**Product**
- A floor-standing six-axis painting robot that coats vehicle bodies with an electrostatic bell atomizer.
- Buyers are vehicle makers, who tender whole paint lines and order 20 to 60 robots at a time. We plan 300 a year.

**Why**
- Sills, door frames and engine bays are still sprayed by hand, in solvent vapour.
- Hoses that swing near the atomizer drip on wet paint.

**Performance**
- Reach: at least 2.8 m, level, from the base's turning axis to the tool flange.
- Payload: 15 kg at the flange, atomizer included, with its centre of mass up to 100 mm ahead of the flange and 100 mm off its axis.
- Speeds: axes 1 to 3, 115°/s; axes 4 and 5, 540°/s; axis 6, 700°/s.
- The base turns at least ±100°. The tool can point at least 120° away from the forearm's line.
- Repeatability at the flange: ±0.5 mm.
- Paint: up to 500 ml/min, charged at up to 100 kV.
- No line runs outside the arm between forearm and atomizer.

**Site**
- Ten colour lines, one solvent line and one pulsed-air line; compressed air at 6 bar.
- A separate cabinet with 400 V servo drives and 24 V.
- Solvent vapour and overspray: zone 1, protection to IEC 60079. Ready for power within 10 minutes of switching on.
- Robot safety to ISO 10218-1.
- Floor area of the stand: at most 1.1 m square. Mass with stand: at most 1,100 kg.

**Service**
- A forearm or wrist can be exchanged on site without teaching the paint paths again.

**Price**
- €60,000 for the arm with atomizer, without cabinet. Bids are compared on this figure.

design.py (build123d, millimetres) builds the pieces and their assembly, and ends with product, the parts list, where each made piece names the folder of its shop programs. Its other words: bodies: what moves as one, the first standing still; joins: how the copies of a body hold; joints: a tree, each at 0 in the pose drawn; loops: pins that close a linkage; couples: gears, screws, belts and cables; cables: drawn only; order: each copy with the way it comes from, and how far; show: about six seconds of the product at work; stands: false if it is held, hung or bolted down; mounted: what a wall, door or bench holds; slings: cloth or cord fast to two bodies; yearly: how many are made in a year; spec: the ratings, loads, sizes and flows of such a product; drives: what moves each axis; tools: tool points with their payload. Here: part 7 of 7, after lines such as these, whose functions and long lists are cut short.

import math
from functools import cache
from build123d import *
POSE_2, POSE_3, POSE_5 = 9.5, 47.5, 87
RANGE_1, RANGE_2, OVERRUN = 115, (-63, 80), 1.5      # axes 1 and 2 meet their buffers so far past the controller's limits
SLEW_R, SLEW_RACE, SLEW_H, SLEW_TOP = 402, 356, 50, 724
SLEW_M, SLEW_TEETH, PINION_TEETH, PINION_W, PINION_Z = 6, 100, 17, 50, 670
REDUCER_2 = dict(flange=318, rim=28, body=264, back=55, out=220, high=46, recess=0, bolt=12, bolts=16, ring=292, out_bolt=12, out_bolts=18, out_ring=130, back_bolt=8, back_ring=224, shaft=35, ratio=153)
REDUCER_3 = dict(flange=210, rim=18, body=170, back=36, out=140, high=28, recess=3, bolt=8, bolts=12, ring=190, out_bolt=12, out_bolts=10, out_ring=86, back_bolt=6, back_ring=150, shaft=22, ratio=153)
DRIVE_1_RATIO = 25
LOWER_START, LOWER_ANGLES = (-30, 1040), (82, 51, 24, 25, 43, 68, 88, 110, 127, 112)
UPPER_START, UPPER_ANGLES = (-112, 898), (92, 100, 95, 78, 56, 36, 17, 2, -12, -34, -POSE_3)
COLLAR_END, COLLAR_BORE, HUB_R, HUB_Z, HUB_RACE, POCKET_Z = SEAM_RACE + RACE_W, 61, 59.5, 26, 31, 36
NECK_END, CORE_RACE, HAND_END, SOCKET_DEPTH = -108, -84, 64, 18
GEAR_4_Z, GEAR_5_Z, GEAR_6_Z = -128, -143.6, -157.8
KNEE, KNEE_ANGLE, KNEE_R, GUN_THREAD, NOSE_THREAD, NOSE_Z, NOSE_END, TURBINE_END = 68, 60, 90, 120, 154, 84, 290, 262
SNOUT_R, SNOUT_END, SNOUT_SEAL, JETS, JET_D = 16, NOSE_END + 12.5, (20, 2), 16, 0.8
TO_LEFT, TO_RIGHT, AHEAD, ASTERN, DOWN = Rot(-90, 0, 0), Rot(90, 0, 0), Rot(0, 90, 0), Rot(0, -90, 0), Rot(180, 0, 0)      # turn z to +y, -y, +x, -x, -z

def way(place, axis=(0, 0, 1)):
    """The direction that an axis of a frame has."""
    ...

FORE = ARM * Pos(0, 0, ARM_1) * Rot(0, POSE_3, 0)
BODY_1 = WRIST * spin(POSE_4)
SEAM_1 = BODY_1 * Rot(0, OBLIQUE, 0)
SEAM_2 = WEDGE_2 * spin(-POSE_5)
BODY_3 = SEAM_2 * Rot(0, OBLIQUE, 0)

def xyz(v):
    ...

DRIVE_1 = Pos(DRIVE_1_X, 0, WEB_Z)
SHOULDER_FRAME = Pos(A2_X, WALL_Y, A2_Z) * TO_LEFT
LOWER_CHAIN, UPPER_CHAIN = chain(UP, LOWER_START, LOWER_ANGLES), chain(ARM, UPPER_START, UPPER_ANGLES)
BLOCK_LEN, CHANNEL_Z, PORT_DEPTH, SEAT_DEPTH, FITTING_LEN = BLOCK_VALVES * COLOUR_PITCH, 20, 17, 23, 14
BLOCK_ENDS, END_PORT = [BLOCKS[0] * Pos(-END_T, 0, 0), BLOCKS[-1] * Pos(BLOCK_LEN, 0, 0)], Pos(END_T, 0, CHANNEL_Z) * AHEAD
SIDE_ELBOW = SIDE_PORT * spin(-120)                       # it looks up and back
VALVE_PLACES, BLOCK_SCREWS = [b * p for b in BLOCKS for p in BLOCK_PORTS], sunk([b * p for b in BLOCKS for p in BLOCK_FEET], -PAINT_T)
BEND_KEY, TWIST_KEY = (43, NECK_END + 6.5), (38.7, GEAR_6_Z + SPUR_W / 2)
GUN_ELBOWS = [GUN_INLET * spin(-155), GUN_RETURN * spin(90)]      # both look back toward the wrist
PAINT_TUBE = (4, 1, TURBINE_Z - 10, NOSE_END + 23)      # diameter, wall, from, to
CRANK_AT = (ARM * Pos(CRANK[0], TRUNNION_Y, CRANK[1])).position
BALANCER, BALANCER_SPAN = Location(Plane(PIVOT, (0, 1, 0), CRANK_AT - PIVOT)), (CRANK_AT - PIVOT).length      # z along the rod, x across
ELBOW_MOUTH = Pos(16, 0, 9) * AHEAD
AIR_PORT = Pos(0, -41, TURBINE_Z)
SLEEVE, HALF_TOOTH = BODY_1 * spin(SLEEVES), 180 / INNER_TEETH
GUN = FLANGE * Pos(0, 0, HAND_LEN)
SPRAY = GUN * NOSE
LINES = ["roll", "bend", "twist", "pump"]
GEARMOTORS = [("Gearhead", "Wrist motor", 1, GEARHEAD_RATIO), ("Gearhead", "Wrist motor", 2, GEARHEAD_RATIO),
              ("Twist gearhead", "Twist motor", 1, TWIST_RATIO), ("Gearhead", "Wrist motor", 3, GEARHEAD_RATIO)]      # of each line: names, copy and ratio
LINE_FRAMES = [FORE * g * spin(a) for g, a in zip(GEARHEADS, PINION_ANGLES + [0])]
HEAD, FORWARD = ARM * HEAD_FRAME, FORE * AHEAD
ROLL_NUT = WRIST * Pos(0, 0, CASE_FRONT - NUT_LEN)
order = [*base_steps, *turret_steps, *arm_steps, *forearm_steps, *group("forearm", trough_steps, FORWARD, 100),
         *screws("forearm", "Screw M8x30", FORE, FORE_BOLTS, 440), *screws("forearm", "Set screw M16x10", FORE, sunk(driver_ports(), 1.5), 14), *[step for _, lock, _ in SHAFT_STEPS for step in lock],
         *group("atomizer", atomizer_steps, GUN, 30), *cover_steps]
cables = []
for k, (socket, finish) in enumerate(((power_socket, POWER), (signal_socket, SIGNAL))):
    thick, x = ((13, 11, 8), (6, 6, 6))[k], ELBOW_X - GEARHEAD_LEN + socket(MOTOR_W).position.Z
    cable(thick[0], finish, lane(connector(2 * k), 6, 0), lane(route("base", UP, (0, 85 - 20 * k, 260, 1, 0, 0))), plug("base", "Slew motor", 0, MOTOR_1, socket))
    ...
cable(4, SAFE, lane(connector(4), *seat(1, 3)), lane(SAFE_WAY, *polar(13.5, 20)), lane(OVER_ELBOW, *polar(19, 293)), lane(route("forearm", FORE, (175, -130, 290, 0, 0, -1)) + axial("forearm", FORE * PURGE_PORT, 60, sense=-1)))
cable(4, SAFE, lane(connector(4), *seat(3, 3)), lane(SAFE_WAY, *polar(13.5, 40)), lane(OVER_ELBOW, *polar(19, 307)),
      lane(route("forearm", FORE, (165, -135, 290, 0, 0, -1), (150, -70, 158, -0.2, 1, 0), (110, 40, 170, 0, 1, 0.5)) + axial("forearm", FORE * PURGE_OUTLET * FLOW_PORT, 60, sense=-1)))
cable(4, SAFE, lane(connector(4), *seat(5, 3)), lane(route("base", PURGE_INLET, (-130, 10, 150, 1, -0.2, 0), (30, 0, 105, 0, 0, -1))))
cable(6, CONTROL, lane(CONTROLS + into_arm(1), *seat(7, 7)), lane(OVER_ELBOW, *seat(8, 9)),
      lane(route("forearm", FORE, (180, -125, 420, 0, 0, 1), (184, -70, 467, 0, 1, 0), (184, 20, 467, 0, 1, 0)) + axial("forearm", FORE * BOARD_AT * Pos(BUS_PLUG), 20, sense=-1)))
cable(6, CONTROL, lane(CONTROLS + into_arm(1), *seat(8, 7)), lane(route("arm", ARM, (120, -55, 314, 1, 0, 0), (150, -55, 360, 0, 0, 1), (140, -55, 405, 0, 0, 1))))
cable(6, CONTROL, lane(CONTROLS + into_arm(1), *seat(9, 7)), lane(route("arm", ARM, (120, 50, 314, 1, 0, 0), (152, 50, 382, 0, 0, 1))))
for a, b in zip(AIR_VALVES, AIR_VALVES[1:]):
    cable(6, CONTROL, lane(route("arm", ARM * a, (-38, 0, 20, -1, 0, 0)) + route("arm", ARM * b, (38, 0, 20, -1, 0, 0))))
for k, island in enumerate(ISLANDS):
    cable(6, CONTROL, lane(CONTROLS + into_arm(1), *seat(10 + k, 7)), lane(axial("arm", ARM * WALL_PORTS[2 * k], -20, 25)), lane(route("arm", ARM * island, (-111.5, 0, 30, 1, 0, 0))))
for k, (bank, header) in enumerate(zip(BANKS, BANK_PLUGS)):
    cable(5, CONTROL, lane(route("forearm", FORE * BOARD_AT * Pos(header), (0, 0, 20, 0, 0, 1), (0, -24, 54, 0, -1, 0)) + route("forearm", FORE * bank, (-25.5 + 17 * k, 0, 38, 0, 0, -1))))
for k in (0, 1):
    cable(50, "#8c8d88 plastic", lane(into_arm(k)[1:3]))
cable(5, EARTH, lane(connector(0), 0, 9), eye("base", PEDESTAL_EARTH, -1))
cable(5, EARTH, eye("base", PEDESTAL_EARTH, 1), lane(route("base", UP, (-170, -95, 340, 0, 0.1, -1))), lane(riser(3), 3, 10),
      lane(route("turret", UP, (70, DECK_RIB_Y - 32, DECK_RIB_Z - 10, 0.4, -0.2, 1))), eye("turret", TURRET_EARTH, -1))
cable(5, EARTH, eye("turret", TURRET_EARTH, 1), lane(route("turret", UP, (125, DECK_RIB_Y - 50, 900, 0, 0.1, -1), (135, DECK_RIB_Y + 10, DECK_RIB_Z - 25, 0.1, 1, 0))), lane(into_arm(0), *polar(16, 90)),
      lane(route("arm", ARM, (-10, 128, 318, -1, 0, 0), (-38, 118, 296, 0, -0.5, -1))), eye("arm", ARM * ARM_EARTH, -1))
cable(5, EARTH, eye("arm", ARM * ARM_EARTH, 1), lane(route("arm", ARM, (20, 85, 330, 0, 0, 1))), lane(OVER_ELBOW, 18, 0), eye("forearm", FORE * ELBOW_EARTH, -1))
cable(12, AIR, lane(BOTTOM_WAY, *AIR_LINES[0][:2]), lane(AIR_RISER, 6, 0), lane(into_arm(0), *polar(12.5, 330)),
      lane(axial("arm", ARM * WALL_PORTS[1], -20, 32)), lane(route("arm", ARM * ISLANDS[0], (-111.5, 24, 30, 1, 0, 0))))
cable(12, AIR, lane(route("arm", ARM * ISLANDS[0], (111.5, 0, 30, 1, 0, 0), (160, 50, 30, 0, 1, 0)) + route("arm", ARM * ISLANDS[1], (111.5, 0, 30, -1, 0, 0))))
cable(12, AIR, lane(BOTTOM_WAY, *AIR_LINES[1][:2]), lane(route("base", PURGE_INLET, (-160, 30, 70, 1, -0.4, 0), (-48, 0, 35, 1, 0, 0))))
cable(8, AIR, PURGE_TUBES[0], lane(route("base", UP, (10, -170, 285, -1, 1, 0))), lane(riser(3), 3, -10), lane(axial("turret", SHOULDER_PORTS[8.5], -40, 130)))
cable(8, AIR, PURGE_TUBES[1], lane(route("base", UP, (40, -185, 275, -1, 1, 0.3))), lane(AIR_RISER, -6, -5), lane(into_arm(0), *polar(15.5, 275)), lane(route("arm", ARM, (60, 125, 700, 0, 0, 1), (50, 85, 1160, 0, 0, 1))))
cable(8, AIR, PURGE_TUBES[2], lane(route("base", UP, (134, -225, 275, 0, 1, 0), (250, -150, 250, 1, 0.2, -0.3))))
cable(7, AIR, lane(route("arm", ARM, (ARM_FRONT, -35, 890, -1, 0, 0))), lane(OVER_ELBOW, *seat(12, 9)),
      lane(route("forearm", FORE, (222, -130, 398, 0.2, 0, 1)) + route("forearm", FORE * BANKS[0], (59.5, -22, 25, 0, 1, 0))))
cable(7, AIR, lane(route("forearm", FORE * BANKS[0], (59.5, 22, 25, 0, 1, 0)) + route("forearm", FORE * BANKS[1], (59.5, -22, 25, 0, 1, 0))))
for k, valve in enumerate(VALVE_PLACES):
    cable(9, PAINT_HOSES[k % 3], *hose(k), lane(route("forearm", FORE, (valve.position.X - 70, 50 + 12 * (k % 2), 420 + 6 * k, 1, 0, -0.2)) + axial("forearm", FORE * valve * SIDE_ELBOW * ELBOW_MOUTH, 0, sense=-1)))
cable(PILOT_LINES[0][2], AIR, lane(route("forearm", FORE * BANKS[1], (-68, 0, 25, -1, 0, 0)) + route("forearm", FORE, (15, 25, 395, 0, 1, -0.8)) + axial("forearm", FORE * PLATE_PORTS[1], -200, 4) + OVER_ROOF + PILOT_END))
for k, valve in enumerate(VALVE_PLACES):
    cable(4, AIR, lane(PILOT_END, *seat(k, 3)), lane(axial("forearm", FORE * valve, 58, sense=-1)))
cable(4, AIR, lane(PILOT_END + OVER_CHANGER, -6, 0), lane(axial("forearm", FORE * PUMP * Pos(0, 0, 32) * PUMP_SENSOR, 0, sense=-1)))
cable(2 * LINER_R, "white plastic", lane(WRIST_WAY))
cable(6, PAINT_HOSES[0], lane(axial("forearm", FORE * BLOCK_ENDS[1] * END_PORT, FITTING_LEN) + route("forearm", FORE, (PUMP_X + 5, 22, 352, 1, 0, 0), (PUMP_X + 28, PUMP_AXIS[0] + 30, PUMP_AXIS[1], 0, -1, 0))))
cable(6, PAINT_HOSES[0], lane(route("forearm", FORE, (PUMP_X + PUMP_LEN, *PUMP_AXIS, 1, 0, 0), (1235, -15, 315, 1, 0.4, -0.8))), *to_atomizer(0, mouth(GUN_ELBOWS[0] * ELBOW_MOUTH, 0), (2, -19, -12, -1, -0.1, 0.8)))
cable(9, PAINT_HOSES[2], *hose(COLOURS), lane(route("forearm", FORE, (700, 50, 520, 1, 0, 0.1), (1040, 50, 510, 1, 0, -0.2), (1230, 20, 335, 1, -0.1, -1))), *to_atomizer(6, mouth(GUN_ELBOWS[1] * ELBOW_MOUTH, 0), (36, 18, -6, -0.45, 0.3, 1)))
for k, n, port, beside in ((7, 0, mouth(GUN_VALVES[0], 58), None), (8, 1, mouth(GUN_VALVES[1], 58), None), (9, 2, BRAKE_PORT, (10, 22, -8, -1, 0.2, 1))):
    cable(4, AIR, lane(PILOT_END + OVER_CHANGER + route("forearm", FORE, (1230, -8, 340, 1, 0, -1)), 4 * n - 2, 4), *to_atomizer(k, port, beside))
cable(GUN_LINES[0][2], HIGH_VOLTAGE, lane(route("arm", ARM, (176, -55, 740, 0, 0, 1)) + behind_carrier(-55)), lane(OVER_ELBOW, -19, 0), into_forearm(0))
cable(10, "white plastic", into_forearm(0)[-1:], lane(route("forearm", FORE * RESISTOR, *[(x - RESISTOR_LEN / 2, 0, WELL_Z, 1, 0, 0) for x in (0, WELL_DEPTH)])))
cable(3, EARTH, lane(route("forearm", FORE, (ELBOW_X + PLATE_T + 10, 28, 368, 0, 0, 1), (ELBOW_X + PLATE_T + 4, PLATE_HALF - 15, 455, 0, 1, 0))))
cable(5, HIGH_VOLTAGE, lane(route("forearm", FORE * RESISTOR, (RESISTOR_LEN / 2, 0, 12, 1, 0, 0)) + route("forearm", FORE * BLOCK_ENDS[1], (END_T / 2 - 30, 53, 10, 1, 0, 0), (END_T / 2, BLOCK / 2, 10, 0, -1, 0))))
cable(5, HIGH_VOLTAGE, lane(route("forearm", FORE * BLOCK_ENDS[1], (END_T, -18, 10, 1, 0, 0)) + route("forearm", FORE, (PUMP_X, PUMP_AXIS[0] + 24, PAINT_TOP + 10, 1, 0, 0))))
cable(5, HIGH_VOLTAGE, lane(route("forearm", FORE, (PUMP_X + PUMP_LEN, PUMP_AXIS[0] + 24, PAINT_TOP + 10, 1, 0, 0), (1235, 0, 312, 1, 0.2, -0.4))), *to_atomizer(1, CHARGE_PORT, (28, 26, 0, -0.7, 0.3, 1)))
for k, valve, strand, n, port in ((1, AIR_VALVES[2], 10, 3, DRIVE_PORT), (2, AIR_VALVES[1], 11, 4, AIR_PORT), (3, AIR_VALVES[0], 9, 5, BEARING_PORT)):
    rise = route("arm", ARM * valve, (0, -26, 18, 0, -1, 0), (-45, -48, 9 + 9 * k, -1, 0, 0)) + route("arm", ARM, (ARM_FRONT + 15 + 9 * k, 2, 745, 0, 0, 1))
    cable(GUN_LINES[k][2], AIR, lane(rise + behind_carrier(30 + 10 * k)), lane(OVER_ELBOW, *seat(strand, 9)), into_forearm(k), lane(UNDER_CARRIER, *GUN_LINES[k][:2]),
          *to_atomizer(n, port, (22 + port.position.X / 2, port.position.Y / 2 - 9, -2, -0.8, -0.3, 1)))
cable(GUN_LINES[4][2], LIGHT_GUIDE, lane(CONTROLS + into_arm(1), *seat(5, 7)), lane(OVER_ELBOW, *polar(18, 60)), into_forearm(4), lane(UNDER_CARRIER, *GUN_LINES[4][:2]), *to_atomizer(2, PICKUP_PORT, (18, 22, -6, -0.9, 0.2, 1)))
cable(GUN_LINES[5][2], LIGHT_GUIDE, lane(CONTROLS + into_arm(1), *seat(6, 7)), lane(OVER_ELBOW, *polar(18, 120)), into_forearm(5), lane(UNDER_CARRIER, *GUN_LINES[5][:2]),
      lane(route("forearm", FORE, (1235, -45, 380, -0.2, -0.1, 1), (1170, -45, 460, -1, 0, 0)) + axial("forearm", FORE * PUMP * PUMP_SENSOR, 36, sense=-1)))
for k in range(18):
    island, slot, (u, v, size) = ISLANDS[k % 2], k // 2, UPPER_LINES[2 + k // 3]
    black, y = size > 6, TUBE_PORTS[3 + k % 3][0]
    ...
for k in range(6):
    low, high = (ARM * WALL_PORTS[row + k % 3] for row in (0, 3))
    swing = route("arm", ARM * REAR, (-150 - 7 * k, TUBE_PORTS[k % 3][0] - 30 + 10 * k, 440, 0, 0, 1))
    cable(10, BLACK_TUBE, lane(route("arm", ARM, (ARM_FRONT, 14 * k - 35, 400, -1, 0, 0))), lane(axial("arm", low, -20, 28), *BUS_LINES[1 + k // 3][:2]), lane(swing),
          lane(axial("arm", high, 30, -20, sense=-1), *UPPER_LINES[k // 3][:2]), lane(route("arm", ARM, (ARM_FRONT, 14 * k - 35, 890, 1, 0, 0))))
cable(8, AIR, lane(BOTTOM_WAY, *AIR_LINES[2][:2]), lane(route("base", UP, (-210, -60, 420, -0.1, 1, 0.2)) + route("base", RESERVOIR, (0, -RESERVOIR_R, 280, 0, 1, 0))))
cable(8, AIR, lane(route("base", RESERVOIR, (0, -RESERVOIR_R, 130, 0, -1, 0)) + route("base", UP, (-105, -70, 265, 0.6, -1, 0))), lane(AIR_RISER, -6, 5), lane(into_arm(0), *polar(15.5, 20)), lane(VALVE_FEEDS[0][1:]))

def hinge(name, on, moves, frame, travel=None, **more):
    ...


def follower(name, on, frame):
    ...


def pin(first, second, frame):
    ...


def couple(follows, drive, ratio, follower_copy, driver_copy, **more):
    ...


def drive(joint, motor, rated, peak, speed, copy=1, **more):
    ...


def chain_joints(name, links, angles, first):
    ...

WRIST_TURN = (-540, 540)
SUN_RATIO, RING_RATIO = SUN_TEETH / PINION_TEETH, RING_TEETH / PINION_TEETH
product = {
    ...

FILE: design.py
    "joints": [
        hinge("a1", "base", "turret", Pos(0, 0, SLEW_TOP - 33), (-RANGE_1, RANGE_1)),
        hinge("a2", "turret", "arm", SHOULDER_FRAME, [end - POSE_2 for end in RANGE_2]),
        hinge("a3", "arm", "forearm", FORE * TO_LEFT, (-80 - POSE_3, 80 - POSE_3)),
        hinge("a4", "forearm", "first body", ROLL_NUT, WRIST_TURN),
        hinge("a5", "first body", "wedge", SEAM_1, WRIST_TURN),
        follower("third body", "wedge", SEAM_2),
        hinge("a6", "third body", "flange", BODY_3 * Pos(0, 0, HAND_END), WRIST_TURN),
        follower("bell", "flange", SPRAY * Pos(0, 0, 200)),
        follower("slew pinion", "base", DRIVE_1), follower("slew rotor", "base", DRIVE_1 * Pos(0, 0, -200)),
        follower("shoulder rotor", "turret", SHOULDER_FRAME * Pos(0, 0, -140)), follower("elbow rotor", "arm", HEAD * Pos(0, 0, -110)),
        hinge("balancer", "turret", "balancer", BALANCER * AHEAD, (-14, 14)),
        {"name": "balancer rod", "type": "slide", "on": "balancer", "moves": "balancer rod", "at": xyz(BALANCER), "axis": xyz(way(BALANCER)), "range": [-5, 105]},
        *[follower(line + part, "forearm", frame * Pos(0, 0, z)) for line, frame in zip(LINES, LINE_FRAMES) for part, z in ((" shaft", -20), (" rotor", -120))],
        follower("bend sleeve", "first body", BODY_1 * Pos(0, 0, NECK_END)), follower("twist sleeve", "first body", BODY_1 * Pos(0, 0, CORE_RACE)),
        follower("bend gear", "forearm", BODY_1 * Pos(0, 0, GEAR_5_Z)), follower("twist gear", "forearm", BODY_1 * Pos(0, 0, GEAR_6_Z)),
        follower("first idler", "first body", SEAM_1 * Pos(0, 0, HUB_RACE)), follower("second idler", "third body", SEAM_2 * Pos(0, 0, -HUB_RACE)),
        *chain_joints("lower", LOWER_CHAIN, LOWER_ANGLES, "turret"), *chain_joints("upper", UPPER_CHAIN, UPPER_ANGLES, "arm")],
    "loops": [
        pin("balancer rod", "arm", Pos(CRANK_AT) * TO_LEFT),
        pin("bend gear", "bend sleeve", SLEEVE * Pos(BEND_KEY[0] + 2, 0, BEND_KEY[1])), pin("twist gear", "twist sleeve", SLEEVE * Pos(TWIST_KEY[0] + 2, 0, TWIST_KEY[1])),
        pin(f"lower link {len(LOWER_CHAIN) - 1}", "arm", LOWER_CHAIN[-1] * TO_LEFT), pin(f"upper link {len(UPPER_CHAIN) - 1}", "forearm", UPPER_CHAIN[-1] * TO_LEFT)],
    "couples": [
        couple("slew pinion", "a1", SLEW_TEETH / PINION_TEETH, "Slew pinion-1", "Slewing ring inner-1"),
        couple("slew rotor", "slew pinion", DRIVE_1_RATIO, "Slew gearbox input-1", "Slew gearbox shaft-1", unit=True),
        couple("shoulder rotor", "a2", REDUCER_2["ratio"], "Shoulder reducer input-1", "Shoulder reducer output-1", unit=True),
        couple("elbow rotor", "a3", -REDUCER_3["ratio"], "Elbow reducer input-1", "Elbow reducer output-1", unit=True),
        couple("third body", "a5", -1, "Tie ring-2", "Tie ring-1"),
        couple("bend sleeve", "a5", 1, "Bend sleeve-1", "Wedge bevel-1"),
        couple("second idler", "a6", 1, "Idler-2", "Flange sleeve-1"), couple("first idler", "second idler", 1, "Idler-1", "Idler-2"), couple("twist sleeve", "first idler", 1, "Twist sleeve-1", "Idler-1"),
        couple("roll shaft", "a4", RING_RATIO, "Roll pinion-1", "Ring gear-1"),
        # these two gears are keyed to sleeves in the first body, so their pinions turn with axis 4 as well
        couple("bend shaft", "bend gear", -SUN_RATIO, "Bend pinion-1", "Bend gear-1"), couple("twist shaft", "twist gear", -SUN_RATIO, "Twist pinion-1", "Twist gear-1"),
        *[couple(line + " rotor", line + " shaft", ratio, f"{motor} rotor-{copy}", f"{gearhead} shaft-{copy}", unit=True) for line, (gearhead, motor, copy, ratio) in zip(LINES, GEARMOTORS)]],
    "drives": [
        drive("a1", "Slew motor", 1600, 4500, 115), drive("a2", "Shoulder motor", 3600, 7000, 115), drive("a3", "Elbow motor", 1230, 2500, 115),
        drive("a4", "Wrist motor", 98, 150, 540), drive("a5", "Wrist motor", 60, 150, 540, 2, **{"with": "a4"}), drive("a6", "Twist motor", 48, 60, 700, **{"with": "a4"}),
        drive("pump shaft", "Wrist motor", 18, 30, 1200, 3),
        {"joint": "bell", "by": ["Turbine-1", "Turbine rotor-1"], "rated": 0.1, "peak": 0.2, "speed": 300000}],
    "tools": [{"on": "Tool flange-1", "at": xyz(GUN), "payload_kg": 15}],
    "slings": [["Conduit-1", "arm", "forearm"]],

    "cables": cables,
    "order": order,
    "show": [
        {"move": {"a2": 10, "a3": -25, "a5": -30}, "seconds": 1},
        {"move": {"a1": 58, "a4": 30, "a6": -30, "pump shaft": 360, "bell": 720}, "seconds": 1.2},
        {"move": {"a1": -58, "a4": -30, "a6": 30, "pump shaft": 1080, "bell": 2160}, "seconds": 2},
        {"move": {"a1": 0, "a2": 0, "a3": 0, "a4": 0, "a5": 0, "a6": 0}, "seconds": 1.5}],
    "stands": False,
    "mounted": [f"Plinth beam-{k}" for k in (1, 2, 3, 4)],
    "spec": {"grams": 885000,
             "volts": 400,
             "flows": [*[{"of": "paint", "bar": 10, "in": xyz(FORE * valve * SIDE_ELBOW * ELBOW_MOUTH * Pos(0, 0, -2)), "out": xyz(FORE * BLOCK_ENDS[1] * END_PORT * Pos(0, 0, FITTING_LEN - 2)), "bore": 3} for valve in VALVE_PLACES],
                       *[{"of": "paint", "bar": 10, "in": xyz(SPRAY * GUN_ELBOWS[0] * ELBOW_MOUTH * Pos(0, 0, -2)), "out": xyz(SPRAY * out), "bore": bore}
                         for out, bore in ((Pos(0, 0, PAINT_TUBE[3] - 2), 1.8), (GUN_ELBOWS[1] * ELBOW_MOUTH * Pos(0, 0, -2), 3))],
                       {"of": "air", "bar": 3, "in": xyz(SPRAY * AIR_PORT * Pos(0, 0, 2)), "out": xyz(SPRAY * Pos(15, 0, NOSE_END + 20)), "bore": JET_D}]},
}
